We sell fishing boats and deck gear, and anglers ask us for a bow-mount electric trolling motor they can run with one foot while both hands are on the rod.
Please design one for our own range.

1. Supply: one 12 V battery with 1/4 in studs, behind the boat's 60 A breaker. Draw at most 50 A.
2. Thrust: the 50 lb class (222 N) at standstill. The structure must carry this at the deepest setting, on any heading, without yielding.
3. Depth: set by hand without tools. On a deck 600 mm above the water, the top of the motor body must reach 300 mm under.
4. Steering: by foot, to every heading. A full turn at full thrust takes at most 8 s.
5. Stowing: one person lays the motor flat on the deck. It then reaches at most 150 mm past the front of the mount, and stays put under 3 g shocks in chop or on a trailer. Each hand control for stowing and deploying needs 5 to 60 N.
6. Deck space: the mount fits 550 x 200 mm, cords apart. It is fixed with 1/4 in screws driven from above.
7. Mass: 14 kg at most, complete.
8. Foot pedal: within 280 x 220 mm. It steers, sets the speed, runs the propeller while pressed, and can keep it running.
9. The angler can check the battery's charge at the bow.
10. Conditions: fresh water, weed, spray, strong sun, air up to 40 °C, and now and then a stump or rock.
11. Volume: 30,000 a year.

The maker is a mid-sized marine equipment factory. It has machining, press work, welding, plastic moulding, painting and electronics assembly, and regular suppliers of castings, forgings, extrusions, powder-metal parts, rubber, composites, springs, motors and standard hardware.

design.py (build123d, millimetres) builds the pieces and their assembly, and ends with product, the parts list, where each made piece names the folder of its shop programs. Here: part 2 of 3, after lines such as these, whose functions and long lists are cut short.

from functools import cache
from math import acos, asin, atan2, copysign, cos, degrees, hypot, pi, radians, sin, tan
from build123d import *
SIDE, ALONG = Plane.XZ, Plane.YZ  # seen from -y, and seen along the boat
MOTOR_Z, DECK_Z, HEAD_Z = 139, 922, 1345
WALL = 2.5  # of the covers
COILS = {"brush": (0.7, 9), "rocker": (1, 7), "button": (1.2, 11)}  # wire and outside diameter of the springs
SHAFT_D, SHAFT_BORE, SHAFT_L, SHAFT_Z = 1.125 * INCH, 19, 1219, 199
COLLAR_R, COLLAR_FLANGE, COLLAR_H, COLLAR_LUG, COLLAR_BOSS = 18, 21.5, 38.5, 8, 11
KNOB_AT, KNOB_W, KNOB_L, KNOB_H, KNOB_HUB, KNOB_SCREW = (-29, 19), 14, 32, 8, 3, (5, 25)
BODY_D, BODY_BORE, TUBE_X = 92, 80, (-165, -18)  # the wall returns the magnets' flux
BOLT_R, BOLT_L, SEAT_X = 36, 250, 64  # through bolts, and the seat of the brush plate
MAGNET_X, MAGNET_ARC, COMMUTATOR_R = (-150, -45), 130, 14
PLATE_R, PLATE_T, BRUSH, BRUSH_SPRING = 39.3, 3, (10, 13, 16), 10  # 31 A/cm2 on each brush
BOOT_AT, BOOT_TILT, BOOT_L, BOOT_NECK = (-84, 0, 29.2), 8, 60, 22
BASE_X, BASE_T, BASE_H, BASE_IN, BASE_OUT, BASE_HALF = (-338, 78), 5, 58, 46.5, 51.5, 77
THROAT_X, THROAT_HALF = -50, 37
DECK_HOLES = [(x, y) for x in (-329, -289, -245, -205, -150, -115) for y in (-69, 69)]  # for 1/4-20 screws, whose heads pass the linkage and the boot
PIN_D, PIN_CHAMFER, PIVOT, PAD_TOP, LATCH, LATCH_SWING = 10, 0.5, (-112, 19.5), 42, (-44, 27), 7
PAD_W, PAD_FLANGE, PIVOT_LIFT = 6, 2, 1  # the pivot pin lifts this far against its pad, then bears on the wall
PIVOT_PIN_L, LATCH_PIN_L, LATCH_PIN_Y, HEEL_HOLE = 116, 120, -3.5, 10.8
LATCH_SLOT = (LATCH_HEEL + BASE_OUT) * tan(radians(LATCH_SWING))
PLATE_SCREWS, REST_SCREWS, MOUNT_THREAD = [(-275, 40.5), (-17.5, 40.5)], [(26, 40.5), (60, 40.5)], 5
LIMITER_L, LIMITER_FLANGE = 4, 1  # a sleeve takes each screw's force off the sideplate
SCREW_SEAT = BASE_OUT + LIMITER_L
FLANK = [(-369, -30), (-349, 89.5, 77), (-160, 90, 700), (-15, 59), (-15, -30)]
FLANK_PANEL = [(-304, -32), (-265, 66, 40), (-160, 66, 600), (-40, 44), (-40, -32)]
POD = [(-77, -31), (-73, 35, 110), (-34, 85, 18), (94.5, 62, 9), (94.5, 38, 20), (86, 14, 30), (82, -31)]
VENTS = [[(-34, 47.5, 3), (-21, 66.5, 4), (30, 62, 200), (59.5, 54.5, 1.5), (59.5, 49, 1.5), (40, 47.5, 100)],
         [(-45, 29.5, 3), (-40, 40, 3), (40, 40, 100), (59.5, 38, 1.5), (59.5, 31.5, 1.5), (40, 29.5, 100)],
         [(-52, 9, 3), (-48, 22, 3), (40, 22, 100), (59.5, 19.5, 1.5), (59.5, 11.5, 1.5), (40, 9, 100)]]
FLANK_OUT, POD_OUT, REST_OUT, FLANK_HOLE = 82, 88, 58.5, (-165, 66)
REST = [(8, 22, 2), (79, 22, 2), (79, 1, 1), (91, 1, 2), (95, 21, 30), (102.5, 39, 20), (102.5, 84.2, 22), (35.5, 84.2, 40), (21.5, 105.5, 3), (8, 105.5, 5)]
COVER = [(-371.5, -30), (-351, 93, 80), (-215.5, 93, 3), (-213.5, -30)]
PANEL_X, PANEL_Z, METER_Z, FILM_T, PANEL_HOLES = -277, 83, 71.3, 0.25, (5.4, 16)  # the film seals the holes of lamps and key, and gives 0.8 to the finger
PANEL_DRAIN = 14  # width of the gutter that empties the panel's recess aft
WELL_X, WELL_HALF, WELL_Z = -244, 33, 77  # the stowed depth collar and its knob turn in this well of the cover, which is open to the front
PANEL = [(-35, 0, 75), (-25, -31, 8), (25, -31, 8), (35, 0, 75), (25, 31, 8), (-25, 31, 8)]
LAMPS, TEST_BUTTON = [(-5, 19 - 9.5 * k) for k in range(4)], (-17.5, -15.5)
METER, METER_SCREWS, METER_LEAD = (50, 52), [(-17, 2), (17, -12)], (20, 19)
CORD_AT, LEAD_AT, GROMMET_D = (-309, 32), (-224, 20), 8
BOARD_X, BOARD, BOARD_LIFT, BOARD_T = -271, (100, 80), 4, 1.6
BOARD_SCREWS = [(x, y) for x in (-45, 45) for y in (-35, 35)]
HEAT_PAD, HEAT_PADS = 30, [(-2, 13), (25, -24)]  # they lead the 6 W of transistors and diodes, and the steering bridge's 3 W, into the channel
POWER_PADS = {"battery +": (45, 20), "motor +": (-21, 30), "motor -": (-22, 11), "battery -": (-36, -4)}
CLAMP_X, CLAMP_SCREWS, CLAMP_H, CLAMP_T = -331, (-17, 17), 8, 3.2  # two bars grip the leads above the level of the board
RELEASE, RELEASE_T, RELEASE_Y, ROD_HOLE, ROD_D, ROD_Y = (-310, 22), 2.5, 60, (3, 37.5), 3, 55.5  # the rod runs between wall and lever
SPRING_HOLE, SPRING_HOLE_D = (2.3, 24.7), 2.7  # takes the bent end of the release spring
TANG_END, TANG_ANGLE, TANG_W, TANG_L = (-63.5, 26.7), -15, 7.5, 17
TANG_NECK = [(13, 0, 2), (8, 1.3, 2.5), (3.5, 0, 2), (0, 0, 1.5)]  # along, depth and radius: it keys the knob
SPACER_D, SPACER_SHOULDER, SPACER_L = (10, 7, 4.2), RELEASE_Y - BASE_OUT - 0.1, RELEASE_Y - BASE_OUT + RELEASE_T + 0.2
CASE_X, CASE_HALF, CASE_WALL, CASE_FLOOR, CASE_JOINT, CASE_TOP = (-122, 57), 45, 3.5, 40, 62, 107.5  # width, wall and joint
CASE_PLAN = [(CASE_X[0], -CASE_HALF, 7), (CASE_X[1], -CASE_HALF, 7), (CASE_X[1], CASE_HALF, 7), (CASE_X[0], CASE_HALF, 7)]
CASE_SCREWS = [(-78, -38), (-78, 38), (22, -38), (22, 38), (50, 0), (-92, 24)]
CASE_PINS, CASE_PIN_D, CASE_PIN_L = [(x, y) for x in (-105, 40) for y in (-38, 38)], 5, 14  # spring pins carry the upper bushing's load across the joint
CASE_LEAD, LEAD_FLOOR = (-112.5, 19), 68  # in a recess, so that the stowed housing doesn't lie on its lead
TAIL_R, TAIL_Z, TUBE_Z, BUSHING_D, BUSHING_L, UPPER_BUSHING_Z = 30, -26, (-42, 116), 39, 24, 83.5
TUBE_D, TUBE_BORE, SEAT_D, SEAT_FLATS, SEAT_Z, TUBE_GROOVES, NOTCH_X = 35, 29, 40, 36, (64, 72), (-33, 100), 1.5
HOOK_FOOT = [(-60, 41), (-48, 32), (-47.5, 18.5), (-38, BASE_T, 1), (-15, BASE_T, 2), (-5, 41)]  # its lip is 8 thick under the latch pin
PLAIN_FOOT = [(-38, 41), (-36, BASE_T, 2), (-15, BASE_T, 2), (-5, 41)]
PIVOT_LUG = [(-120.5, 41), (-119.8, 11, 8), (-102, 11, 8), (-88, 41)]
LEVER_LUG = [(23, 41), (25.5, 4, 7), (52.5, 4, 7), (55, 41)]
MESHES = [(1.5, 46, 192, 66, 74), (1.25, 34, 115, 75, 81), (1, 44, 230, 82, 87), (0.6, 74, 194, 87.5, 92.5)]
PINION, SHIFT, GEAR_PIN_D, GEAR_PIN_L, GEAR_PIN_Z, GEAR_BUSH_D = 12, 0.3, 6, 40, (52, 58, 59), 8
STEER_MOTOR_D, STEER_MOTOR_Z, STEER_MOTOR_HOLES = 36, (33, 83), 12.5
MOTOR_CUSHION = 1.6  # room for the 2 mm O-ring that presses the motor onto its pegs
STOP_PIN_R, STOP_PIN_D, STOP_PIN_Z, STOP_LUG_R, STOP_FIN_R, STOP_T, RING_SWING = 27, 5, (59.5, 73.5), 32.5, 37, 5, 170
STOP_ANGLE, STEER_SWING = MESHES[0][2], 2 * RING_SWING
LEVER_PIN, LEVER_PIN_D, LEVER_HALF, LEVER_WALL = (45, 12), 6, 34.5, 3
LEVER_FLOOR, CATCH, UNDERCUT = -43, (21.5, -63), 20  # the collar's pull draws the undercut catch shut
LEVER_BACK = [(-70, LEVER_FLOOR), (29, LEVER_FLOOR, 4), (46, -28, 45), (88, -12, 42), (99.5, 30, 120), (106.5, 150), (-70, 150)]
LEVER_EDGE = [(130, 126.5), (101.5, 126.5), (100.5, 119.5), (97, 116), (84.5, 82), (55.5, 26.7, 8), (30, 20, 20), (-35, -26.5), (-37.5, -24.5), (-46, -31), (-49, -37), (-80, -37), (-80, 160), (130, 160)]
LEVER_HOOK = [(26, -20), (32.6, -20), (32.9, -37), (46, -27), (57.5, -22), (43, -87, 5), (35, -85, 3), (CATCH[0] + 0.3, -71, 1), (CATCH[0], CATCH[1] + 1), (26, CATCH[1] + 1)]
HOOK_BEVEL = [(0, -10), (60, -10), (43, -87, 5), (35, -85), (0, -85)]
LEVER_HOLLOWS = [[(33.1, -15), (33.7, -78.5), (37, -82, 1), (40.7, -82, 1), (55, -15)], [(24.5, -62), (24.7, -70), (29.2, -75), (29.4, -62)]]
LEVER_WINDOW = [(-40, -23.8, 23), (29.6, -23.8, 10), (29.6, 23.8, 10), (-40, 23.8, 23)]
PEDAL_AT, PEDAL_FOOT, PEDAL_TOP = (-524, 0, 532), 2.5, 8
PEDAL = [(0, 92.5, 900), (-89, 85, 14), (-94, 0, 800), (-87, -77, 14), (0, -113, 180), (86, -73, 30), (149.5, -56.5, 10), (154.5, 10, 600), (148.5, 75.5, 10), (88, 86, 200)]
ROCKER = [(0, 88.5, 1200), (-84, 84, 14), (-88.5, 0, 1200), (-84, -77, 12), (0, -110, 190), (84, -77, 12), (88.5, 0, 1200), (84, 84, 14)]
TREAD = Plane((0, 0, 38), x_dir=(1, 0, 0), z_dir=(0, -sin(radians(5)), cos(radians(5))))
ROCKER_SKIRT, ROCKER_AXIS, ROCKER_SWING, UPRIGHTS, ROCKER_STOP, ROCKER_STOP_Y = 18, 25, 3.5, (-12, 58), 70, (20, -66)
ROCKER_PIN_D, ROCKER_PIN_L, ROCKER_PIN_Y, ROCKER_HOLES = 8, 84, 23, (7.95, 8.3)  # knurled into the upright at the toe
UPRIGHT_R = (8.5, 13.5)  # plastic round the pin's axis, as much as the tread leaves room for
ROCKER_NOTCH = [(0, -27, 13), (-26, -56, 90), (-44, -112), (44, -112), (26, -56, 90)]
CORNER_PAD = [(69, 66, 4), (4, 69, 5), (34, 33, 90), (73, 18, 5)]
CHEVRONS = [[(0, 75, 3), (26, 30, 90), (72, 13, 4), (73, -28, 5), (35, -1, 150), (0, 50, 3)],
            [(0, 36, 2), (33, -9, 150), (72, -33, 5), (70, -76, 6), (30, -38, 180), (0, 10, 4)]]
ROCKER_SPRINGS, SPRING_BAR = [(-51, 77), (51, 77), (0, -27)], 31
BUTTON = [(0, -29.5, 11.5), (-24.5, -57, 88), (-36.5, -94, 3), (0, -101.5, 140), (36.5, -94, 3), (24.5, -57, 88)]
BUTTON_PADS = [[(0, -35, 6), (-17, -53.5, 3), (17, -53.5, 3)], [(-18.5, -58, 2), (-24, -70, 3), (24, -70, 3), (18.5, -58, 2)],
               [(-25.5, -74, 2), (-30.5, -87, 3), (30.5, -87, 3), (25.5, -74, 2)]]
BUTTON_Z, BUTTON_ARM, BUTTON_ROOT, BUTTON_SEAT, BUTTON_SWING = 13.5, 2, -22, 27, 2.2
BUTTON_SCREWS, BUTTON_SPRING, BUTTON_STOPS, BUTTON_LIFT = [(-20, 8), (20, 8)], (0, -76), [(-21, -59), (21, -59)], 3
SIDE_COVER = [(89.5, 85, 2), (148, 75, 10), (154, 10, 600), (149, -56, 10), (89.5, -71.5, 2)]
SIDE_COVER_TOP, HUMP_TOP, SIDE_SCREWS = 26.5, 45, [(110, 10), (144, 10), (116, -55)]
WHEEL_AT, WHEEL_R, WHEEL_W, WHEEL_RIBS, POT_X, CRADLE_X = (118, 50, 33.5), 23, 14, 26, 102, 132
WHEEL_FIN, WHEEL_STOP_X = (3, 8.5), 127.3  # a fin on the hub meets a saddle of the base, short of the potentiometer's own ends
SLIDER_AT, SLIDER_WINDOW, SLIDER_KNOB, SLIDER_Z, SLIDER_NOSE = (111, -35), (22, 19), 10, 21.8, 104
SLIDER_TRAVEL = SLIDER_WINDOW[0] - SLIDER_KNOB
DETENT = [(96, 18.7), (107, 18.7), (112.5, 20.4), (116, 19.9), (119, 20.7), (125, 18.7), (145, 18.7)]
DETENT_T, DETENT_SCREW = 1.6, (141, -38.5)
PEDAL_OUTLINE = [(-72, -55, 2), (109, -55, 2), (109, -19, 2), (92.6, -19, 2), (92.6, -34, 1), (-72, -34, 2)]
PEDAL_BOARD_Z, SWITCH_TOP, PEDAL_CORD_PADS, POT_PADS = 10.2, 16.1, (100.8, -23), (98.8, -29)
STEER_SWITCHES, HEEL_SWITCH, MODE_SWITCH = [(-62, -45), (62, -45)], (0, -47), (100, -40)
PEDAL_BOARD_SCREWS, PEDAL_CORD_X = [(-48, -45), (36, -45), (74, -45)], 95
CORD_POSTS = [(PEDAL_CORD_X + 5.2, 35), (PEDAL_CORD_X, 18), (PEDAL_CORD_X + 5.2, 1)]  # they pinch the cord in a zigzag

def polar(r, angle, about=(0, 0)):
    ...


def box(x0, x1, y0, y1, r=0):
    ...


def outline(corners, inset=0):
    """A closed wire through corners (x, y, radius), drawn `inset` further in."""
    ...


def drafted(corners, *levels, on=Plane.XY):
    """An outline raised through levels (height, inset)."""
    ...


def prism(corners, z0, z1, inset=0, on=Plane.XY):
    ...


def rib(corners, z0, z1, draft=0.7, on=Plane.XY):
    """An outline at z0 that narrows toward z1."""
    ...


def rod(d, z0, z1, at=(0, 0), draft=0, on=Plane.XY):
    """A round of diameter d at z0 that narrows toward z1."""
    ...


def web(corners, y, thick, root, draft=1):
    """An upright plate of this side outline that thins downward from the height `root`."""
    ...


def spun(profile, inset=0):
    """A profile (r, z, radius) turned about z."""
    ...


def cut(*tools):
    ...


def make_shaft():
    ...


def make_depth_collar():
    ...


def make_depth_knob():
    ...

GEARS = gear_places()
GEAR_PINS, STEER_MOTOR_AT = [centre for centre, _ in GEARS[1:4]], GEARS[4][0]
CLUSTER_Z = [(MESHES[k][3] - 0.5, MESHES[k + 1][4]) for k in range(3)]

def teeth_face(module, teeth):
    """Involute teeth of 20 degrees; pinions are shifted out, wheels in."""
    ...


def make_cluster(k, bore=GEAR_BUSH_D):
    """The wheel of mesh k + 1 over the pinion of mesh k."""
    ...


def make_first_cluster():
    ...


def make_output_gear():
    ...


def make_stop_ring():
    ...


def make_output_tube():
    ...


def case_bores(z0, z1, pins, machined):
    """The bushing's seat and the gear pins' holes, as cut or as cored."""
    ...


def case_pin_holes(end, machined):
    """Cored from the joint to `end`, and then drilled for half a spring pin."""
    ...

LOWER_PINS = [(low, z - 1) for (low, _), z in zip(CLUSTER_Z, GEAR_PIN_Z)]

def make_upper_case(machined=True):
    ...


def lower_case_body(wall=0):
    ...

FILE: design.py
def latch_notch():
    x, z = LATCH
    return drafted(box(x - 30, x + 5.3, z - 5.4, z + 5.4, 5), (33.5, 0), (70, -0.7), on=SIDE)


def post_hollows():
    return [rod(4.8, CASE_FLOOR, floor - 3, at, 2) for at, (_, floor) in zip(GEAR_PINS, LOWER_PINS)]


def make_lower_case(machined=True):
    hub, floor = TUBE_Z[0] + BUSHING_L, CASE_FLOOR + CASE_WALL
    with BuildPart() as case:
        add([lower_case_body(), rod(46, TAIL_Z, TUBE_Z[0], draft=1.5), web([(-29, -11), (-40, 41), (-25, 41)], 0, 5, CASE_FLOOR)])
        add([web(HOOK_FOOT, -39.4, 10, CASE_FLOOR), web(PLAIN_FOOT, 41, 6.5, CASE_FLOOR), rib(box(0, 5, -43, 43, 1), CASE_FLOOR + 1, 22, 1.3)])
        add([web(lug, way * y, thick, CASE_FLOOR) for lug, y, thick in ((PIVOT_LUG, 38.5, 7.5), (LEVER_LUG, 29, 6.5)) for way in (-1, 1)])
        cut(lower_case_body(CASE_WALL), latch_notch())
        add([rod(46, TAIL_Z + 1, hub, draft=2), rod(19, STEER_MOTOR_Z[0] - 5, STEER_MOTOR_Z[0] - MOTOR_CUSHION, STEER_MOTOR_AT, 2)])
        add(Rot(0, 0, STOP_ANGLE) * rib(box(STOP_LUG_R, 40, -STOP_T / 2, STOP_T / 2), CASE_JOINT, floor - 1, -1.3))
        add([rod(9.4, z, floor - 1, at, -1.3) for at, (z, _) in zip(GEAR_PINS, LOWER_PINS)] + [rod(9, CASE_JOINT, floor - 1, at, -1.5) for at in CASE_SCREWS + CASE_PINS])
        cut(rod(13.4, STEER_MOTOR_Z[0], STEER_MOTOR_Z[0] - 3.5, STEER_MOTOR_AT, 2), *[rod(5.6, CASE_JOINT, CASE_FLOOR, at, 1.3) for at in CASE_SCREWS])
        cut(prism(CASE_PLAN, CASE_JOINT - 1.15, CASE_JOINT, 1.2).cut(prism(CASE_PLAN, 0, 70, 3.3)))  # groove of the seal
        cut(*case_bores(hub, TUBE_Z[0], LOWER_PINS, machined), *post_hollows(), *case_pin_holes(floor, machined))
        if machined:
            cut(rod(PIN_D + 0.2, -50, 50, PIVOT, on=SIDE), rod(LEVER_PIN_D, -35, 35, LEVER_PIN, on=SIDE))
    return case.part


def lever_body(wall=0):
    plan = [(-47.5, -LEVER_HALF, 30), (130, -LEVER_HALF), (130, LEVER_HALF), (-47.5, LEVER_HALF, 30)]
    side = drafted(LEVER_BACK, *[(way * (y - 0.4 * wall), inset + wall * 1.07) for way, y, inset in ((-1, 39, 9), (-1, 30.5, 0), (1, 30.5, 0), (1, 39, 9))], on=SIDE)
    return side & drafted(plan, (LEVER_FLOOR - 1, wall), (150, wall - 2.2))


def lever_openings():
    catch = prism([(-50, CATCH[1] + 0.7), polar(-2, -UNDERCUT, CATCH), polar(12, -UNDERCUT, CATCH), (35, -80), (-50, -80)], -30, 30, on=SIDE)
    return [drafted(LEVER_WINDOW, (-68, 0.04), (-18, -0.58)).cut(catch), *[web(hollow, 0, 16, -20) for hollow in LEVER_HOLLOWS]]


def make_deploy_lever(drilled=True):
    with BuildPart() as lever:
        add(lever_body())
        cut(lever_body(LEVER_WALL).cut(rib(box(75, 77.4, -40, 40), LEVER_PIN[1] - 5.5, -25, -0.6)), prism(LEVER_EDGE, -50, 50, on=SIDE))
        add(web(LEVER_HOOK, 0, 22, -20) & drafted(HOOK_BEVEL, (-12, 4), (-7.5, -0.3), (7.5, -0.3), (12, 4), on=SIDE))
        cut(*lever_openings())
        if drilled:
            cut(rod(LEVER_PIN_D + 0.2, -40, 40, LEVER_PIN, on=SIDE))
    return lever.part


def bent(d, moves):
    """Wire that starts along x and bends toward y: ("FEED", length), ("TURN", angle) and ("BEND", angle, radius, pitch)."""
    place, edges = Location(), []
    for word, size, *more in moves:
        if word == "FEED":
            edges.append(place * Edge.make_line((0, 0), (size, 0)))
            place *= Pos(size, 0)
        elif word == "TURN":
            place *= Rot(size, 0, 0)
        else:
            (r, pitch), count = more, round(size / 120 + 0.5)
            for _ in range(count):
                steps = [place * Pos(0, r, pitch * a / 360) * Rot(0, 0, a) * Pos(0, -r) for a in (size / count * k / 6 for k in range(7))]
                points, ways = [step.position for step in steps], [step.x_axis.direction for step in steps[::6]]
                edges.append(Edge.make_spline(points, ways) if pitch else Edge.make_three_point_arc(*points[::3]))
                place = steps[-1]
    return Solid.sweep(Face(Wire.make_circle(d / 2, ALONG)), Wire(edges))


LEVER_SPRING = 2, [("FEED", 25), ("BEND", 6 * 360 + 68, 4.5, 2.2), ("FEED", 34)]
RELEASE_SPRING = 1.7, [("FEED", 28.66), ("BEND", 3 * 360 + 79.4, 6.8, 1.8), ("FEED", 21.8), ("TURN", 90), ("BEND", 90, 2.2, 0), ("FEED", 5)]  # the tilt knob starts at 5.6 N


# Mount

def base_section():
    half = [(BASE_HALF, 0, 1), (BASE_HALF, BASE_T, 1), (BASE_OUT, BASE_T, 1), (BASE_OUT, BASE_H, 0.6), (BASE_IN, BASE_H, 0.6), (BASE_IN, BASE_T, 0.5)]
    return half + [(-y, z, r) for y, z, r in half[::-1]]


def make_base():
    slot = PIN_D + 0.2
    with BuildPart() as base:
        add(prism(base_section(), *BASE_X, on=ALONG))
        cut(prism(box(THROAT_X, BASE_X[1] + 20, -THROAT_HALF, THROAT_HALF, 8), 0, BASE_T))
        with Locations(*DECK_HOLES):
            Hole(3.55)
        with Locations(*[(BOARD_X + x, y) for x, y in BOARD_SCREWS]):
            Hole(1.5)
        with Locations(*[(CLAMP_X, y) for y in CLAMP_SCREWS]):
            Hole(2)
        with BuildSketch(SIDE) as both_walls:
            with Locations(*PLATE_SCREWS, *REST_SCREWS):
                Circle(MOUNT_THREAD / 2)
            for wide, top in ((slot, PIVOT[1] + PIVOT_LIFT), (PAD_W, PAD_TOP)):
                with Locations((PIVOT[0], (PIVOT[1] + top) / 2)):
                    SlotCenterToCenter(top - PIVOT[1], wide, rotation=90)
        extrude(amount=BASE_OUT, both=True, mode=Mode.SUBTRACT)
        with BuildSketch(SIDE):
            with Locations(RELEASE):
                Circle(2)
            with Locations((LATCH[0] - LATCH_SLOT / 2, LATCH[1])):
                SlotCenterToCenter(LATCH_SLOT, slot)
        extrude(amount=BASE_OUT, mode=Mode.SUBTRACT)
        cut(rod(HEEL_HOLE, 0, -BASE_OUT, LATCH, on=SIDE), rod(BOOT_NECK, 0, -BASE_OUT, CORD_AT, on=SIDE))
    return base.part


def make_pin(length, d=PIN_D):
    with BuildPart() as pin:
        Cylinder(d / 2, length)
        chamfer(pin.edges().filter_by(GeomType.CIRCLE), PIN_CHAMFER)
    return pin.part


def make_pivot_pad():
    half, long = PAD_W / 2 + 0.15, PAD_TOP - PIVOT[1]
    with BuildPart() as pad:
        with BuildSketch():
            with Locations((0, long / 2 + 2)):
                SlotCenterToCenter(long - 4, 2 * half, rotation=90)
            Circle(PIN_D / 2 - 0.2, mode=Mode.SUBTRACT)
            Rectangle(20, 6, mode=Mode.SUBTRACT)
        extrude(amount=-BASE_T)
        add(prism(box(-9, 9, -9, long + 8, 6), 0, PAD_FLANGE).cut(rod(PIN_D, 0, PAD_FLANGE)))
        cut(rib(box(-1, 1, 9, long, 0.9), -BASE_T, 0, 2))
    return pad.part

@cache
def sideplate_body(wall=0):
    rim, ease = BASE_IN - bool(wall), 0.4 * wall
    flank = drafted(FLANK, (rim, wall), (68 - ease, wall + 1.5), (FLANK_OUT - wall, 17 + ease), on=SIDE)
    flank = flank.cut(drafted(FLANK_PANEL, (FLANK_OUT - 1.8 - wall, 1.2 - 2 * ease), (FLANK_OUT + 0.5 - wall, -0.3 - 2 * ease), on=SIDE))
    pod = drafted(POD, (rim, wall), (83 - ease, wall + 1.2), (POD_OUT - wall, 6 + ease), on=SIDE)
    vents = [drafted(vent, (POD_OUT - 4 - wall, 1 - 0.9 * wall), (POD_OUT + 0.5, -0.1 - wall), on=SIDE) for vent in VENTS]
    wells = [rod(15 + 2 * wall, SCREW_SEAT - LIMITER_L * wall / WALL, POD_OUT + 1, at, -1, SIDE) for at in PLATE_SCREWS]
    return flank.fuse(pod).cut(*vents).cut(*wells)


def sideplate_sole():
    return rib(box(-400, 120, -40, 0), BASE_IN, POD_OUT + 5, -0.7, SIDE)


def sideplate_notches(near):
    """Room for the motor rest, and on the near side for the release lever."""
    lever = [rib(box(-375, -340, 18.5, 48.5), BASE_IN - 1, RELEASE_Y + RELEASE_T + 1, 1, SIDE)] * near
    return [rib(box(7, 120, -5, 100), BASE_IN - 1, REST_OUT + 0.5, 1, SIDE), *lever]

def make_sideplate(near):
    ribs = [rib(box(x - 1, x + 1, BASE_T + 2, 95), FLANK_OUT, 70, 1, SIDE) for x in (-235, -195, -140, -95)]
    with BuildPart() as plate:
        add(sideplate_body())
        cut(sideplate_body(WALL).cut(*ribs), sideplate_sole(), *sideplate_notches(near))
        cut(*[rod(8.4, BASE_OUT, SCREW_SEAT, at, on=SIDE) for at in PLATE_SCREWS], rod(7.5, 70, POD_OUT, FLANK_HOLE, on=SIDE))
        if not near:
            cut(rod(30, 70, POD_OUT, CORD_AT, on=SIDE))  # for the coil cord
            mirror(about=SIDE, mode=Mode.REPLACE)
    return plate.part


def rest_relief():
    return rib(box(-10, BASE_X[1] + 0.5, -10, BASE_H + 0.1), BASE_IN - 1.5, BASE_OUT, on=SIDE)


def make_motor_rest(near):
    rim = BASE_IN - 0.5
    ribs = [rib(box(x - 1.2, x + 1.2, BASE_H - 8, 110), REST_OUT, rim, on=SIDE) for x in (27, 44, 61, 76)]
    bosses = [rod(12, REST_OUT, BASE_OUT, at, 1, SIDE) for at in REST_SCREWS]
    with BuildPart() as rest:
        add(drafted(REST, (rim, 0), (REST_OUT - 2.5, 0.2), (REST_OUT, 2.5), on=SIDE))
        cut(drafted(REST, (rim, 3.2), (REST_OUT - 3, 3.4), on=SIDE).cut(*ribs, *bosses), rest_relief())
        cut(*[rod(MOUNT_THREAD + 0.5, BASE_OUT, REST_OUT, at, on=SIDE) for at in REST_SCREWS])
        if not near:
            mirror(about=SIDE, mode=Mode.REPLACE)
    return rest.part


def cover_body(wall=0):
    half = BASE_IN - 0.15
    shape = prism(COVER, -50, 50, wall, SIDE) & drafted(box(-400, -200, -half, half), (-5, wall), (100, wall + 1.1))
    floor = [(PANEL_X, PANEL_Z), (WELL_X, PANEL_Z), (WELL_X + PANEL_Z - WELL_Z, WELL_Z), (-200, WELL_Z), (-200, 100), (PANEL_X, 100)]
    well = prism(floor, -50, 50, -wall, SIDE) & drafted(box(WELL_X - 15, -190, -WELL_HALF, WELL_HALF, 2), (70, -wall), (95, -2.5 - wall))
    return shape.cut(well, *[Pos(PANEL_X, 0) * drafted(plan, (PANEL_Z - wall, -0.5 - wall), (95, -2.5 - wall)) for plan in (PANEL, box(-60, 0, -PANEL_DRAIN / 2, PANEL_DRAIN / 2, 2))])


def cover_notches():
    """What lies under the cover's edge: deck, channel, the leads' exit and the coil cord's boot."""
    sole = [(-420, -20), (-170, -20), (-170, BASE_T), (BASE_X[0] - 0.5, BASE_T), (BASE_X[0] - 1, 0), (-420, 0)]
    boot = [(CORD_AT[0] - 15, 0), (CORD_AT[0] + 15, 0), (CORD_AT[0] + 14, CORD_AT[1] + 15, 10), (CORD_AT[0] - 14, CORD_AT[1] + 15, 10)]
    return [prism(sole, -80, 80, on=SIDE), prism([(-13, -1), (13, -1), (12, 12.5, 3), (-12, 12.5, 3)], -375, -355, on=ALONG), prism(boot, -50, -40, on=SIDE)]


def cover_pin_holes():
    return [rod(MOUNT_THREAD + 0.6, way * 42, way * 80, PLATE_SCREWS[0], on=SIDE) for way in (1, -1)]


def make_centre_cover():
    with BuildPart() as cover:
        add([cover_body(), drafted(box(-369, -360, -15.5, 15.5, 1), (0, 0), (13, 0.8), (15.5, 2.5))])
        cut(cover_body(WALL), *cover_notches(), *cover_pin_holes())
        add(rod(16, WELL_Z - 2, WELL_Z - CASE_WALL, LEAD_AT, 20))
        cut(rod(GROMMET_D, WELL_Z - CASE_WALL, WELL_Z, LEAD_AT))
        with Locations((PANEL_X, 0)):
            add([rod(6.4, PANEL_Z - 1, METER_Z + BOARD_T, at, 1) for at in METER_SCREWS])
            cut(*[rod(2.3, METER_Z + BOARD_T, PANEL_Z - 1.3, at) for at in METER_SCREWS])
            cut(*[rod(PANEL_HOLES[0], PANEL_Z - 3, PANEL_Z, at) for at in LAMPS], rod(PANEL_HOLES[1], PANEL_Z - 3, PANEL_Z, TEST_BUTTON))
    return cover.part


def make_panel_film():
    """Clear film, printed black from behind except over the lamps; the key is pressed through it."""
    with BuildPart() as film:
        add(prism(PANEL, 0, FILM_T))
    return film.part


def make_board(corners, screws, leads=()):
    with BuildPart() as board:
        add(prism(corners, 0, BOARD_T))
        with Locations(*screws):
            Hole(1.6)
        for at in leads:
            cut(rod(3.6, 0, BOARD_T, at))
    return board.part


CONTROL_OUTLINE, METER_OUTLINE = (box(-x / 2, x / 2, -y / 2, y / 2, 2) for x, y in (BOARD, METER))


def make_cable_clamp():
    with BuildPart() as clamp:
        with BuildSketch(Plane.XY.offset(CLAMP_H - CLAMP_T)):
            SlotCenterToCenter(CLAMP_SCREWS[1] - CLAMP_SCREWS[0], 10, rotation=90)
        extrude(amount=CLAMP_T, taper=1)
        add([rod(9.4, CLAMP_H - CLAMP_T, 0, (0, y), 1) for y in CLAMP_SCREWS])
        with Locations(*[(0, y) for y in CLAMP_SCREWS]):
            Hole(2.25)
    return clamp.part


def release_outline():
    edges = [(1, [(57, 0, 4), *TANG_NECK]), (-1, [*TANG_NECK[::-1], (24, 0, 5)])]
    tang = [(*polar(along, TANG_ANGLE, polar(way * (TANG_W / 2 - depth), TANG_ANGLE + 90, TANG_END)), r) for way, edge in edges for along, depth, r in edge]
    return [(8, -9, 8), (9.5, 44, 6), (-3.5, 44, 6), *tang, (-7, -9, 8)]


def make_release_lever():
    with BuildPart() as lever:
        add(prism(release_outline(), 0, RELEASE_T))
        Hole(SPACER_D[1] / 2 + 0.1)
        with Locations(ROD_HOLE):
            Hole(ROD_D / 2 + 0.1)
        with Locations(SPRING_HOLE):
            Hole(SPRING_HOLE_D / 2)
    return lever.part


ON_TANG = Pos(*TANG_END, RELEASE_T / 2) * Rot(0, 0, TANG_ANGLE) * Pos(TANG_L, 0) * Location(ALONG) * Rot(180, 0, 0)


def make_release_knob():
    with BuildPart() as knob:
        add(drafted(box(-6.3, 6.3, 0, 20, 3), (-11, 1.2), (-10, 0.2), (0, 0), (10, 0.2), (11, 1.2), on=SIDE))
        cut(*[rib(box(-3.6, 3.6, 2.7, 17.3, 1), way * 11, way * 3.8, 1, SIDE) for way in (-1, 1)], ON_TANG.inverse() * make_release_lever())
    return knob.part


def make_lever_spacer():
    with BuildPart() as spacer:
        add([rod(SPACER_D[0], 0, SPACER_SHOULDER), rod(SPACER_D[1], 0, SPACER_L)])
        Hole(SPACER_D[2] / 2)
    return spacer.part


ROD_START, EYE_R, ROD_BEND = (RELEASE[0] + ROD_HOLE[0], RELEASE[1] + ROD_HOLE[1]), 6.8, 4.5
ROD_SPAN = hypot(LATCH[0] - ROD_START[0], LATCH[1] - ROD_START[1])
ROD_SLOPE = degrees(atan2(LATCH[1] - ROD_START[1], LATCH[0] - ROD_START[0]) + asin(EYE_R / ROD_SPAN))
ROD_HOOK = 6
RELEASE_ROD = ROD_D, [("FEED", ROD_HOOK), ("BEND", 90, ROD_BEND, 0), ("FEED", (ROD_SPAN ** 2 - EYE_R ** 2) ** 0.5 - ROD_BEND),
                      ("TURN", 90), ("BEND", 145, EYE_R, 0), ("BEND", 145, EYE_R, 0)]


# Pedal

def upright(half, low, high, notch, axis):
    """A cradle's side outline, with a round notch about the height `axis`."""
    return [(-half - 1, low), (half + 1, low), (half, high, 1), (notch + 0.4, high), (notch + 0.03, axis - notch, notch - 0.1),
            (-notch - 0.03, axis - notch, notch - 0.1), (-notch - 0.4, high), (-half, high, 1)]


def rocker_bore(d, start):
    return rod(d, -start, 45, (0, ROCKER_AXIS), on=SIDE)


def make_pedal_base(drilled=True):
    top, under, (_, wheel_y, wheel_z) = PEDAL_TOP, PEDAL_TOP - WALL, WHEEL_AT
    bosses = [(at, PEDAL_BOARD_Z) for at in PEDAL_BOARD_SCREWS] + [(at, BUTTON_Z) for at in BUTTON_SCREWS] + [(DETENT_SCREW, DETENT[-1][1] - DETENT_T)]
    with BuildPart() as base:
        add(drafted(PEDAL, (PEDAL_FOOT, 0), (top, 0.15)))
        cut(drafted(PEDAL, (PEDAL_FOOT, WALL), (under, WALL + 0.1)).cut(*[prism(box(-95, 155, y - 0.8, y + 0.8), 0, top) for y in (-20, 20, 48)]))
        for y, r in zip(UPRIGHTS, UPRIGHT_R):
            add(web([(-r - 6, top - 1), (r + 6, top - 1), (r - 1, ROCKER_AXIS + r, r), (1 - r, ROCKER_AXIS + r, r)], y, 3.4, 30, -0.6))
        for x, notch in ((POT_X + 1.5, 3.55), (CRADLE_X + 1.5, 3.1)):
            add(Pos(0, wheel_y) * (prism(upright(9, top, wheel_z + 5, notch, wheel_z), x - 3, x + 3, on=ALONG) & rib(box(x - 1.77, x + 1.77, -12, 12), top, 40, 0.6)))
        saddle = [(9, top), (8.6, wheel_z - 10.6), (3.2, wheel_z - 5.2), (1.5, wheel_z - 5.9)]
        add(Pos(WHEEL_STOP_X, wheel_y) * (prism(saddle + [(-y, z) for y, z in saddle[::-1]], -3, 3, on=ALONG) & rib(box(-1.7, 1.7, -12, 12), top, 40, 0.6)))
        for way in (-1, 1):
            add(rib(box(111, 136, SLIDER_AT[1] + way * 9.5, SLIDER_AT[1] + way * 11.7), top, SLIDER_Z - 0.1))  # rails of the slider
        add([rod(6.6, z, PEDAL_FOOT, at, -0.7) for at, z in bosses] + [rod(8, top, top + 4, BUTTON_SPRING, 2)])
        add([rod(4, top, BUTTON_Z + (y - BUTTON_ROOT) * tan(radians(BUTTON_SWING)), (x, y), 1) for x, y in BUTTON_STOPS] + [rod(5, top, top + 8, at, 0.6) for at in CORD_POSTS])
        cut(*[rod(2.3, PEDAL_FOOT, z, at) for at, z in bosses], *[rod(3.3, under, top, at) for at in SIDE_SCREWS], rod(4, under, top + 4, BUTTON_SPRING, 0.6))
        cut(*[rod(2, under, top, (x, y + way * 2.2)) for x, y in ROCKER_SPRINGS for way in (-1, 1)])  # for the springs' hooks
        if drilled:
            cut(rocker_bore(ROCKER_HOLES[0], 70))
    return base.part


def tread_body(corners, low, wall, lift, bevel):
    """A cap that rises from `low` to the sloping tread, with a bevelled edge."""
    wires = [Plane.XY.offset(low - bool(wall)) * outline(corners, wall), TREAD.offset(lift - bevel * 0.7 - 0.4 * wall) * outline(corners, wall + 1),
             TREAD.offset(lift - wall) * outline(corners, bevel + 0.5 * wall)]
    return Solid.make_loft(wires, ruled=True)


@cache
def rocker_body(wall=0):
    return tread_body(ROCKER, ROCKER_SKIRT, wall, 0, 9).cut(drafted(ROCKER_NOTCH, (10, -wall), (45, -0.8 - wall)))


BUMPER_H = 3
STEER_POST_Z = SWITCH_TOP + BUMPER_H + STEER_SWITCHES[1][0] * tan(radians(ROCKER_SWING)) - 0.8


def make_rocker(drilled=True):
    stop_z = ROCKER_AXIS + ((ROCKER_STOP + 3.5) * sin(radians(ROCKER_SWING)) + PEDAL_TOP - ROCKER_AXIS) / cos(radians(ROCKER_SWING))
    stops = [(way * ROCKER_STOP, y) for way in (-1, 1) for y in ROCKER_STOP_Y]
    inside = [*[web([(-90, 50), (-90, 27), (-13, 27), (-6, ROCKER_AXIS - 6.5, 6), (6, ROCKER_AXIS - 6.5, 6), (13, 27), (90, 27), (90, 50)], y + way * 3.7, 3.4, 34, 0.6)
                for y, way in zip(UPRIGHTS, (-1, 1))],
              *[rib(box(x - 6, x + 6, y - 1.1, y + 1.1), SPRING_BAR, 50, -0.6) for x, y in ROCKER_SPRINGS],
              *[rod(8, STEER_POST_Z, 50, at, -0.7) for at in STEER_SWITCHES], *[rod(7, ROCKER_SKIRT - 1, 50, at, -0.7) for at in stops]]
    with BuildPart() as rocker:
        add(rocker_body())
        cut(rocker_body(WALL).cut(*inside))
        add([rod(7, stop_z, ROCKER_SKIRT + 1, at, -0.7) for at in stops])
        cut(*[rod(4, stop_z, TREAD.from_local_coords((*at, -3.7)).Z, at, 0.6) for at in stops], *[rod(4.4, STEER_POST_Z, 31, at, 0.6) for at in STEER_SWITCHES])
        pads = [CORNER_PAD, [(-x, y, r) for x, y, r in CORNER_PAD], *[half + [(-x, y, r) for x, y, r in half[-2:0:-1]] for half in CHEVRONS]]
        add([drafted(pad, (-0.3, 0), (1.3, 0.35), on=TREAD) for pad in pads])
        cut(*rocker_slots())
        if drilled:
            cut(rocker_bore(ROCKER_HOLES[1], 90))
    return rocker.part


def rocker_slots():
    """The hooks of the springs pass through these."""
    return [rib(box(x - 1.2, x + 1.2, y - 3.5, y + 3.5), SPRING_BAR + 2.2 + 5 * (y > 0), 50, -0.6) for x, y in ROCKER_SPRINGS]


def make_heel_button():
    stop_z = PEDAL_TOP + 4 + (BUTTON_ROOT - BUTTON_SPRING[1] + 3.2) * tan(radians(BUTTON_SWING))
    inside = [rod(8, SWITCH_TOP + BUMPER_H + 0.3, 50, HEEL_SWITCH, -0.7), rod(6.4, stop_z, 50, BUTTON_SPRING, -0.7),
              rib(box(-40, 40, BUTTON_SPRING[1] - 0.8, BUTTON_SPRING[1] + 0.8), BUTTON_SEAT, 50, -0.6)]
    with BuildPart() as button:
        add(tread_body(BUTTON, BUTTON_Z, 0, BUTTON_LIFT, 3))
        add([prism(box(x - 4.5, x + 4.5, -62, y + 5, 4), BUTTON_Z, BUTTON_Z + BUTTON_ARM) for x, y in BUTTON_SCREWS])
        cut(tread_body(BUTTON, BUTTON_Z, WALL, BUTTON_LIFT, 3).cut(*inside))
        add([drafted(pad, (BUTTON_LIFT - 0.3, 0), (BUTTON_LIFT + 1.3, 0.35), on=TREAD) for pad in BUTTON_PADS])
        cut(*[rod(3.3, BUTTON_Z, BUTTON_Z + BUTTON_ARM, at) for at in BUTTON_SCREWS], rod(4.4, 15, 34, HEEL_SWITCH, 0.6), rod(2.4, 12, 31.5, BUTTON_SPRING, 0.5))
    return button.part


@cache
def side_cover_body(wall=0):
    ease, y = 0.4 * wall, WHEEL_AT[1]
    deck = drafted(SIDE_COVER, (PEDAL_TOP - bool(wall), wall), (SIDE_COVER_TOP - 3 - ease, wall + 0.3), (SIDE_COVER_TOP - wall, 3 + ease))
    tower = drafted(SIDE_COVER, (12, wall + 0.5), (HUMP_TOP - 4, wall + 1.1), (HUMP_TOP + 3, wall + 7))
    hump = prism([(y - 33, 10), (y - 25, HUMP_TOP, 7), (y + 23, HUMP_TOP, 8), (y + 40, 10)], 80, 160, wall, ALONG)
    ridge = prism([(80, 9), (108, 9), (98, HUMP_TOP + 2), (80, HUMP_TOP + 2)], -95, 80, wall, SIDE) & prism(box(70, 120, -90, 100), -30, -wall, on=TREAD)
    return deck.fuse(tower & hump.fuse(ridge))


def side_cover_notches():
    y0, y1 = PEDAL_OUTLINE[0][1], PEDAL_OUTLINE[-1][1]
    return [rib(box(85, 94, y0 - 1, y1 + 2), PEDAL_TOP - 1, 14), rib(box(PEDAL_CORD_X - 2.6, PEDAL_CORD_X + 2.6, 76, 90), PEDAL_TOP - 1, PEDAL_TOP + 5)]


def side_cover_windows():
    (x, y, _), (u, v), (long, wide) = WHEEL_AT, SLIDER_AT, SLIDER_WINDOW
    return [rib(box(x - WHEEL_W / 2 - 0.8, x + WHEEL_W / 2 + 0.8, y - WHEEL_R - 0.7, y + WHEEL_R + 0.7, 2), 27, 50, -1), prism(box(u, u + long, v - wide / 2, v + wide / 2, 1.5), 22, 28)]


def make_side_cover():
    x, y, _ = WHEEL_AT
    with BuildPart() as cover:
        add([side_cover_body(), rib(box(x + 10, x + 21, y - 8.5, y + 8.5, 2.5), HUMP_TOP - 0.5, HUMP_TOP + 0.8, 20)])
        cut(side_cover_body(WALL).cut(*[rod(6.2, PEDAL_TOP - 1, 30, at, -0.7) for at in SIDE_SCREWS]), *side_cover_notches(), *side_cover_windows())
        cut(*[rod(2.4, PEDAL_TOP, PEDAL_TOP + 14, at, 0.5) for at in SIDE_SCREWS])
    return cover.part

def make_speed_wheel():
    half = WHEEL_W / 2
    ribs = [(*polar(WHEEL_R - drop, (k + step) * 360 / WHEEL_RIBS),) for k in range(WHEEL_RIBS) for step, drop in ((-0.22, 0), (0.22, 0), (0.38, 1.4), (0.62, 1.4))]
    with BuildPart() as wheel:
        add(Solid.make_loft([Plane.XY.offset(z) * outline([(x * f, y * f) for x, y in ribs]) for z, f in ((-half, 0.95), (2 - half, 0.995), (0, 1), (half - 2, 0.995), (half, 0.95))], ruled=True))
        for way in (-1, 1):
            cut(spun([(5.7, way * 1.3), (WHEEL_R - 4.3, way * 1.3), (WHEEL_R - 4.1, way * half), (5.5, way * half)]))
        add([rod(11, half, CRADLE_X - 0.5 - WHEEL_AT[0], draft=1), rod(6, CRADLE_X - 0.5 - WHEEL_AT[0], CRADLE_X + 4 - WHEEL_AT[0], draft=0.6)])
        add(Rot(0, 0, 225) * rib(box(4.5, WHEEL_FIN[1], -WHEEL_FIN[0] / 2, WHEEL_FIN[0] / 2), 1, WHEEL_STOP_X + 2 - WHEEL_AT[0]))
        cut(rod(6, 4, -half, draft=-0.55) & rib(box(-4, 1.5, -4, 4), 4, -half, -0.55), rod(2.4, CRADLE_X + 4 - WHEEL_AT[0], 7.5, draft=1))  # for a 6 mm D shaft
    return wheel.part


def slider_knob(*levels):
    (u, v), half = SLIDER_AT, SLIDER_WINDOW[1] / 2 - 0.25
    return drafted(box(u + 0.05, u + SLIDER_KNOB - 0.05, v - half, v + half, 1.5), *levels)


def slider_hollow():
    return slider_knob((SLIDER_Z, 2), (SIDE_COVER_TOP + 0.5, 2.2))


def make_mode_slider():
    (u, v), long, top = SLIDER_AT, SLIDER_WINDOW[0], SIDE_COVER_TOP + 3
    nose = [(SLIDER_NOSE - 2, SLIDER_Z), (SLIDER_NOSE - 1.3, DETENT[0][1] - 0.3, 1.2), (SLIDER_NOSE + 1.3, DETENT[0][1] - 0.3, 1.2), (SLIDER_NOSE + 2, SLIDER_Z)]
    with BuildPart() as slider:
        add([prism(box(u - SLIDER_TRAVEL - 0.5, u + long + 0.3, v - 12, v + 12, 2), SLIDER_Z, SLIDER_Z + 2), slider_knob((SLIDER_Z + 2, 0), (top - 1.5, 0.1), (top, 1.2))])
        add(prism(nose, -DETENT_SCREW[1] - 5, -DETENT_SCREW[1] + 5, on=SIDE) & rib(box(90, 120, DETENT_SCREW[1] - 4, DETENT_SCREW[1] + 4), SLIDER_Z, 15, 2))
        cut(slider_hollow())
        with Locations((0, v - 4), (0, v), (0, v + 4)):
            cut(prism(box(u - 1, u + SLIDER_KNOB + 1, -0.6, 0.6), top - 0.6, top))
    return slider.part

def make_switch_lever():
    y = DETENT_SCREW[1]
    with BuildPart() as lever:
        add(prism(DETENT + [(x, z - DETENT_T) for x, z in DETENT[::-1]], -y - 4.5, -y + 4.5, on=SIDE))
        with Locations(DETENT_SCREW):
            Hole(1.65)
    return lever.part


# Bought parts

PAN_HEADS = {2.9: (5.5, 2.4), 3: (5.6, 2.4), 4: (8, 3.1), 4.2: (8, 3.5), 5: (9.5, 3.7)}
HEXAGONS = {4: 7, 5: 8, 7: 10, 8: 13}


def hexagon(d):
    return [polar(HEXAGONS[d] / 2 / cos(pi / 6), a) for a in range(0, 360, 60)]


@cache
def make_screw(d, length):
    head, high = PAN_HEADS[d]
    with BuildPart() as screw:
        add([spun([(0, 0), (head / 2, 0), (head / 2, high, high / 2), (0, high)]), rod(d, 0, -length)])
        with PolarLocations(0, 2, angular_range=180):
            cut(prism(box(-head / 4, head / 4, -d / 10, d / 10), high / 2, high))
    return screw.part


def make_hex_bolt(d, length):
    return prism(hexagon(d), 0, 0.7 * d).fuse(rod(d, 0, -length))


def make_nut(d, high, collar=0):
    return prism(hexagon(d), 0, high).fuse(rod(HEXAGONS[d] * 0.9, 0, high + collar)).cut(rod(d, 0, high + collar))


def make_ring(bore, outside, high):
    return rod(outside, 0, high).cut(rod(bore, 0, high))


def make_coil(name, length):
    wire, outside = COILS[name]
    return make_ring(outside - 2 * wire, outside, length)


def make_o_ring(bore, cord):
    return Solid.make_torus((bore + cord) / 2, cord / 2)


def make_case_seal():
    path = outline(CASE_PLAN, 2.25)
    return Solid.sweep(Face(Wire.make_circle(0.75, Plane(path @ 0, z_dir=path % 0))), path)


def make_magnet():
    return Solid.revolve(Face(SIDE * outline(box(31.8, BODY_BORE / 2 - 0.05, *MAGNET_X))), MAGNET_ARC, Axis.Z)


def make_brush():
    wide, long, thick = BRUSH
    return prism(box(-wide / 2, wide / 2, 10, COMMUTATOR_R + long), 0, thick).cut(rod(2 * COMMUTATOR_R, 0, thick))


def make_steering_motor():
    z0, z1 = STEER_MOTOR_Z
    tabs = [prism(box(-1.4, 1.4, way * 13 - 0.25, way * 13 + 0.25), z0 - 2.5, z0) for way in (-1, 1)]
    holes = [rod(2.5, z1 - 4, z1, (0, way * STEER_MOTOR_HOLES)) for way in (-1, 1)]
    return rod(STEER_MOTOR_D, z0, z1).fuse(rod(13, z0 - 3, z1 + 3), *tabs).cut(rod(3.25, z1 - 12, z1 + 3), *holes)


def make_motor_pinion():
    module, _, _, low, high = MESHES[3]
    return Solid.extrude(Pos(0, 0, low - 1) * teeth_face(module, PINION), (0, 0, high - low + 2)).fuse(rod(3.17, STEER_MOTOR_Z[1] - 11.9, high + 1.5))


def make_boot():
    with BuildPart() as boot:
        add(spun([(6, 8), (11, 8), (12.5, 5), (BOOT_NECK / 2, 5), (BOOT_NECK / 2, 0), (15.5, 0), (15.5, -3.5), (14.3, -4), (10.5, -BOOT_L), (7, -BOOT_L)]))
        for k in range(7):
            with PolarLocations(0, 2, 90 * k + 90):
                cut(prism(box(2, 20, -20, 20), -11 - 7 * k, -9 - 7 * k))
    return boot.part


def make_grommet():
    r, bore = GROMMET_D / 2, 2.2
    return spun([(bore, -1.5), (r + 1.5, -1.5), (r + 1.5, 0), (r, 0), (r, CASE_WALL), (r + 1.5, CASE_WALL), (r + 1.5, CASE_WALL + 1.5), (bore, CASE_WALL + 1.5)])


def make_ring_terminal():
    return prism(box(-5.5, 8, -5.5, 5.5, 5), -0.5, 0.5).fuse(rod(8.5, 6, 22, on=ALONG)).cut(rod(6.5, -1, 1), rod(5.3, 9, 22, on=ALONG))


def make_plug():
    half = [(4, 20), (4, 15), (6, 14.5), (6, 13), (4.5, 12.5), (4.5, 11), (5.3, 9), (6.3, 5), (6.3, 1), (5.8, 0.5)]
    return spun([(0, 20), *half, *[(r, -z) for r, z in half[::-1]], (0, -20)])


def make_potentiometer():
    return rod(13, -7.5, 0).fuse(rod(7, 0, 7), *[prism(box(x - 0.5, x + 0.5, -10, -5), -3, -2.5) for x in (-3, 0, 3)]).cut(rod(6.06, -4, 7))


def make_pot_shaft():
    return rod(6, -3.95, 20).cut(prism(box(1.5, 4, -4, 4), 7.2, 20))


if __name__ == "__main__":
    DOWN, NEAR, FAR = Rot(180, 0, 0), Rot(90, 0, 0), Rot(-90, 0, 0)  # the way a piece's z points
    FORE, AFT = Location(ALONG), Location(ALONG) * Rot(180, 0, 0)
    UNIT, MOUNT, HEAD, PEDAL_FRAME = Pos(0, 0, MOTOR_Z), Pos(0, 0, DECK_Z), Pos(0, 0, HEAD_Z), Pos(PEDAL_AT) * NEAR
    AXLE, COLLAR = UNIT * FORE, MOUNT * Pos(0, 0, TUBE_Z[1])
    PLATE = AXLE * Pos(0, 0, SEAT_X) * DOWN

    def side(at, y):
        """A place in the mount, with z pointing outward."""
        return MOUNT * Pos(at[0], y, at[1]) * (NEAR if y < 0 else FAR)

    def gear(k, z=0):
        return MOUNT * Pos(*GEARS[k][0], z) * Rot(0, 0, GEARS[k][1])

    def coil(at, y, heading, spring):
        """A torsion spring about `at`, whose first leg comes in at this heading."""
        (_, leg), (_, _, r, _), *_ = spring[1]
        return MOUNT * Pos(at[0], y, at[1]) * NEAR * Rot(0, 0, heading) * Pos(-leg, -r)

    KNOB = COLLAR * Pos(KNOB_AT[0], -COLLAR_BOSS - KNOB_HUB, KNOB_AT[1]) * NEAR
    RELEASE_LEVER = side(RELEASE, -RELEASE_Y)
    LEVER_COIL, RELEASE_COIL = coil(LEVER_PIN, 7, -68, LEVER_SPRING), coil(RELEASE, -BASE_OUT - 0.95, 20, RELEASE_SPRING)
    WHEEL = PEDAL_FRAME * Pos(WHEEL_AT) * FORE
    POT = WHEEL * Pos(0, 0, POT_X - WHEEL_AT[0])
    CORD_FOOT, BOARD_TOP = side(CORD_AT, BASE_OUT) * DOWN, BASE_T + BOARD_LIFT + BOARD_T
    TERMINALS, PLUG_AT = [(-553, 0, DECK_Z + 23), (-553, 0, DECK_Z - 10)], (-430, -8, 791)
    push_nut, bushing = make_ring(PIN_D, 18, 1), make_ring(TUBE_D + 0.1, BUSHING_D + 0.08, BUSHING_L).fuse(Pos(0, 0, -2) * make_ring(TUBE_D + 0.1, 47, 2))
    limiter = make_ring(5.3, 12, LIMITER_FLANGE).fuse(make_ring(5.3, 7, -LIMITER_L))
    boot, grommet, magnet, brush, pad, terminal = make_boot(), make_grommet(), make_magnet(), make_brush(), make_pivot_pad(), make_ring_terminal()
    through_bolt, body_ring, rocker_spring, bumper = make_hex_bolt(5, BOLT_L), make_o_ring(82.3, 2), make_coil("rocker", SPRING_BAR - PEDAL_TOP), rod(8, 0, -BUMPER_H, draft=12)

    assembly = Compound(children=[
        MOUNT * make_base(),  # Base channel-1
        MOUNT * make_sideplate(True),  # Right sideplate-1
        MOUNT * make_sideplate(False),  # Left sideplate-1
        MOUNT * make_motor_rest(True),  # Right motor rest-1
        MOUNT * make_motor_rest(False),  # Left motor rest-1
        *[side(at, way * REST_OUT) * make_screw(MOUNT_THREAD, 12) for way in (-1, 1) for at in REST_SCREWS],  # Mount screw
        *[side(at, way * SCREW_SEAT) * limiter for way in (-1, 1) for at in PLATE_SCREWS],  # Limiter
        *[side(PLATE_SCREWS[0], way * (SCREW_SEAT + LIMITER_FLANGE)) * make_screw(MOUNT_THREAD, 16) for way in (-1, 1)],  # Cover screw
        *[side(PLATE_SCREWS[1], way * (SCREW_SEAT + LIMITER_FLANGE)) * make_screw(MOUNT_THREAD, 10) for way in (-1, 1)],  # Sideplate screw
        MOUNT * make_centre_cover(),  # Centre cover-1
        MOUNT * Pos(PANEL_X, 0, PANEL_Z) * make_panel_film(),  # Indicator panel-1
        MOUNT * Pos(PANEL_X, 0, METER_Z) * make_board(METER_OUTLINE, METER_SCREWS),  # Meter board-1
        *[MOUNT * Pos(PANEL_X + x, y, METER_Z) * DOWN * make_screw(2.9, 8) for x, y in METER_SCREWS],  # Meter screw
        MOUNT * Pos(BOARD_X, 0, BASE_T + BOARD_LIFT) * make_board(CONTROL_OUTLINE, BOARD_SCREWS, POWER_PADS.values()),  # Control board-1
        *[MOUNT * Pos(BOARD_X + x, y, BASE_T) * make_ring(3.2, 6, BOARD_LIFT) for x, y in BOARD_SCREWS],  # Board spacer
        *[MOUNT * Pos(BOARD_X + x, y, BOARD_TOP) * make_screw(3, 10) for x, y in BOARD_SCREWS],  # Board screw
        *[MOUNT * Pos(BOARD_X + x, y, BASE_T) * Box(HEAT_PAD, HEAT_PAD, BOARD_LIFT + 0.5, align=(Align.CENTER, Align.CENTER, Align.MIN)) for x, y in HEAT_PADS],  # Heat pad
        *[MOUNT * Pos(CLAMP_X, 0, BASE_T + k * CLAMP_H) * make_cable_clamp() for k in (0, 1)],  # Cable clamp
        *[MOUNT * Pos(CLAMP_X, y, BASE_T + 2 * CLAMP_H) * make_screw(4, 20) for y in CLAMP_SCREWS],  # Clamp screw
        CORD_FOOT * boot,  # Cord boot-1
        MOUNT * Pos(*LEAD_AT, WELL_Z - CASE_WALL) * grommet,  # Grommet-1
        *[Pos(at) * NEAR * terminal for at in TERMINALS],  # Ring terminal
        Pos(PLUG_AT) * make_plug(),  # Pedal plug-1
        MOUNT * Pos(PIVOT[0], 0, PIVOT[1]) * NEAR * make_pin(PIVOT_PIN_L),  # Pivot pin-1
        *[side(PIVOT, way * (BASE_IN - 4.1)) * make_ring(10.5, 20, 4) for way in (-1, 1)],  # Pivot washer
        *[side(PIVOT, way * (BASE_OUT + PAD_FLANGE)) * push_nut for way in (-1, 1)],  # Push nut
        *[side(PIVOT, way * BASE_OUT) * Rot(0, 0, 90 + 90 * way) * pad for way in (-1, 1)],  # Pivot pad
        MOUNT * Pos(LATCH[0], LATCH_PIN_Y, LATCH[1]) * NEAR * make_pin(LATCH_PIN_L),  # Latch pin-1
        *[side(LATCH, y) * push_nut for y in (BASE_OUT + 1.3, -ROD_Y - 3.6)],  # Push nut
        side(RELEASE, -BASE_OUT) * make_lever_spacer(),  # Lever spacer-1
        side(RELEASE, -BASE_OUT - SPACER_L) * make_ring(4.3, 9, 0.8),  # Lever washer-1
        side(RELEASE, -BASE_OUT - SPACER_L - 0.8) * make_screw(4, 16),  # Lever screw-1
        RELEASE_LEVER * make_release_lever(),  # Release lever-1
        RELEASE_LEVER * ON_TANG * make_release_knob(),  # Release knob-1
        RELEASE_COIL * bent(*RELEASE_SPRING),  # Release spring-1
        side(ROD_START, -ROD_Y - ROD_BEND - ROD_HOOK) * Rot(0, 0, ROD_SLOPE) * Rot(180, 0, 0) * Location(Plane.ZX) * bent(*RELEASE_ROD),  # Release rod-1
        side(ROD_START, -RELEASE_Y - RELEASE_T - 0.3) * make_ring(ROD_D, 7, 0.8),  # Rod clip-1
        MOUNT * make_lower_case(),  # Lower case-1
        MOUNT * make_upper_case(),  # Upper case-1
        MOUNT * Pos(0, 0, CASE_JOINT - 0.57) * make_case_seal(),  # Case seal-1
        *[MOUNT * Pos(*at, CASE_JOINT - CASE_PIN_L / 2) * make_ring(3, CASE_PIN_D, CASE_PIN_L) for at in CASE_PINS],  # Case pin
        *[MOUNT * Pos(*at, CASE_FLOOR - 0.8) * make_ring(4.3, 9, 0.8) for at in CASE_SCREWS],  # Sealing washer
        *[MOUNT * Pos(*at, CASE_FLOOR - 0.8) * DOWN * make_screw(4.2, 32) for at in CASE_SCREWS],  # Case screw
        MOUNT * Pos(*CASE_LEAD, LEAD_FLOOR - CASE_WALL) * grommet,  # Grommet-2
        MOUNT * Pos(0, 0, TUBE_Z[0] + BUSHING_L) * DOWN * bushing,  # Bushing-1
        MOUNT * Pos(0, 0, UPPER_BUSHING_Z) * bushing,  # Bushing-2
        *[MOUNT * Pos(*at, z) * rod(GEAR_PIN_D, 0, GEAR_PIN_L) for at, z in zip(GEAR_PINS, GEAR_PIN_Z)],  # Gear pin
        MOUNT * Pos(STEER_MOTOR_AT) * Rot(0, 0, MESHES[3][2]) * make_steering_motor(),  # Steering motor-1
        MOUNT * Pos(*STEER_MOTOR_AT, STEER_MOTOR_Z[0] - MOTOR_CUSHION / 2) * make_o_ring(13, 2),  # Motor cushion-1
        gear(4) * make_motor_pinion(),  # Motor pinion-1
        gear(3, CLUSTER_Z[2][0]) * make_first_cluster(),  # First cluster-1
        gear(2, CLUSTER_Z[1][0]) * make_cluster(1),  # Second cluster-1
        gear(1, CLUSTER_Z[0][0]) * make_cluster(0),  # Third cluster-1
        *[gear(k + 1, CLUSTER_Z[k][0] + 0.25) * make_ring(GEAR_PIN_D + 0.08, GEAR_BUSH_D + 0.03, 12) for k in (1, 0)],  # Cluster bush
        gear(0, MESHES[0][3]) * make_output_gear(),  # Output gear-1
        MOUNT * Pos(*polar(STOP_PIN_R, STOP_ANGLE), STOP_PIN_Z[0]) * make_ring(3, STOP_PIN_D, STOP_PIN_Z[1] - STOP_PIN_Z[0]),  # Stop pin-1
        MOUNT * Pos(0, 0, CASE_FLOOR + CASE_WALL) * Rot(0, 0, STOP_ANGLE + 180) * make_stop_ring(),  # Stop ring-1
        MOUNT * make_output_tube(),  # Output tube-1
        *[MOUNT * Pos(0, 0, z) * make_o_ring(32.5, 1.5) for z in TUBE_GROOVES],  # Tube O-ring
        MOUNT * make_deploy_lever(),  # Deploy lever-1
        MOUNT * Pos(LEVER_PIN[0], 35, LEVER_PIN[1]) * NEAR * make_ring(3.6, LEVER_PIN_D, 70),  # Roll pin-1
        LEVER_COIL * bent(*LEVER_SPRING),  # Lever spring-1

        COLLAR * make_depth_collar(),  # Depth collar-1
        COLLAR * Pos(KNOB_AT[0], COLLAR_BOSS - 4.7, KNOB_AT[1]) * FAR * make_nut(5, 4.7),  # Collar nut-1
        KNOB * make_depth_knob(),  # Depth knob-1
        KNOB * make_hex_bolt(*KNOB_SCREW),  # Knob screw-1
        Pos(0, 0, SHAFT_Z) * make_shaft(),  # Shaft-1
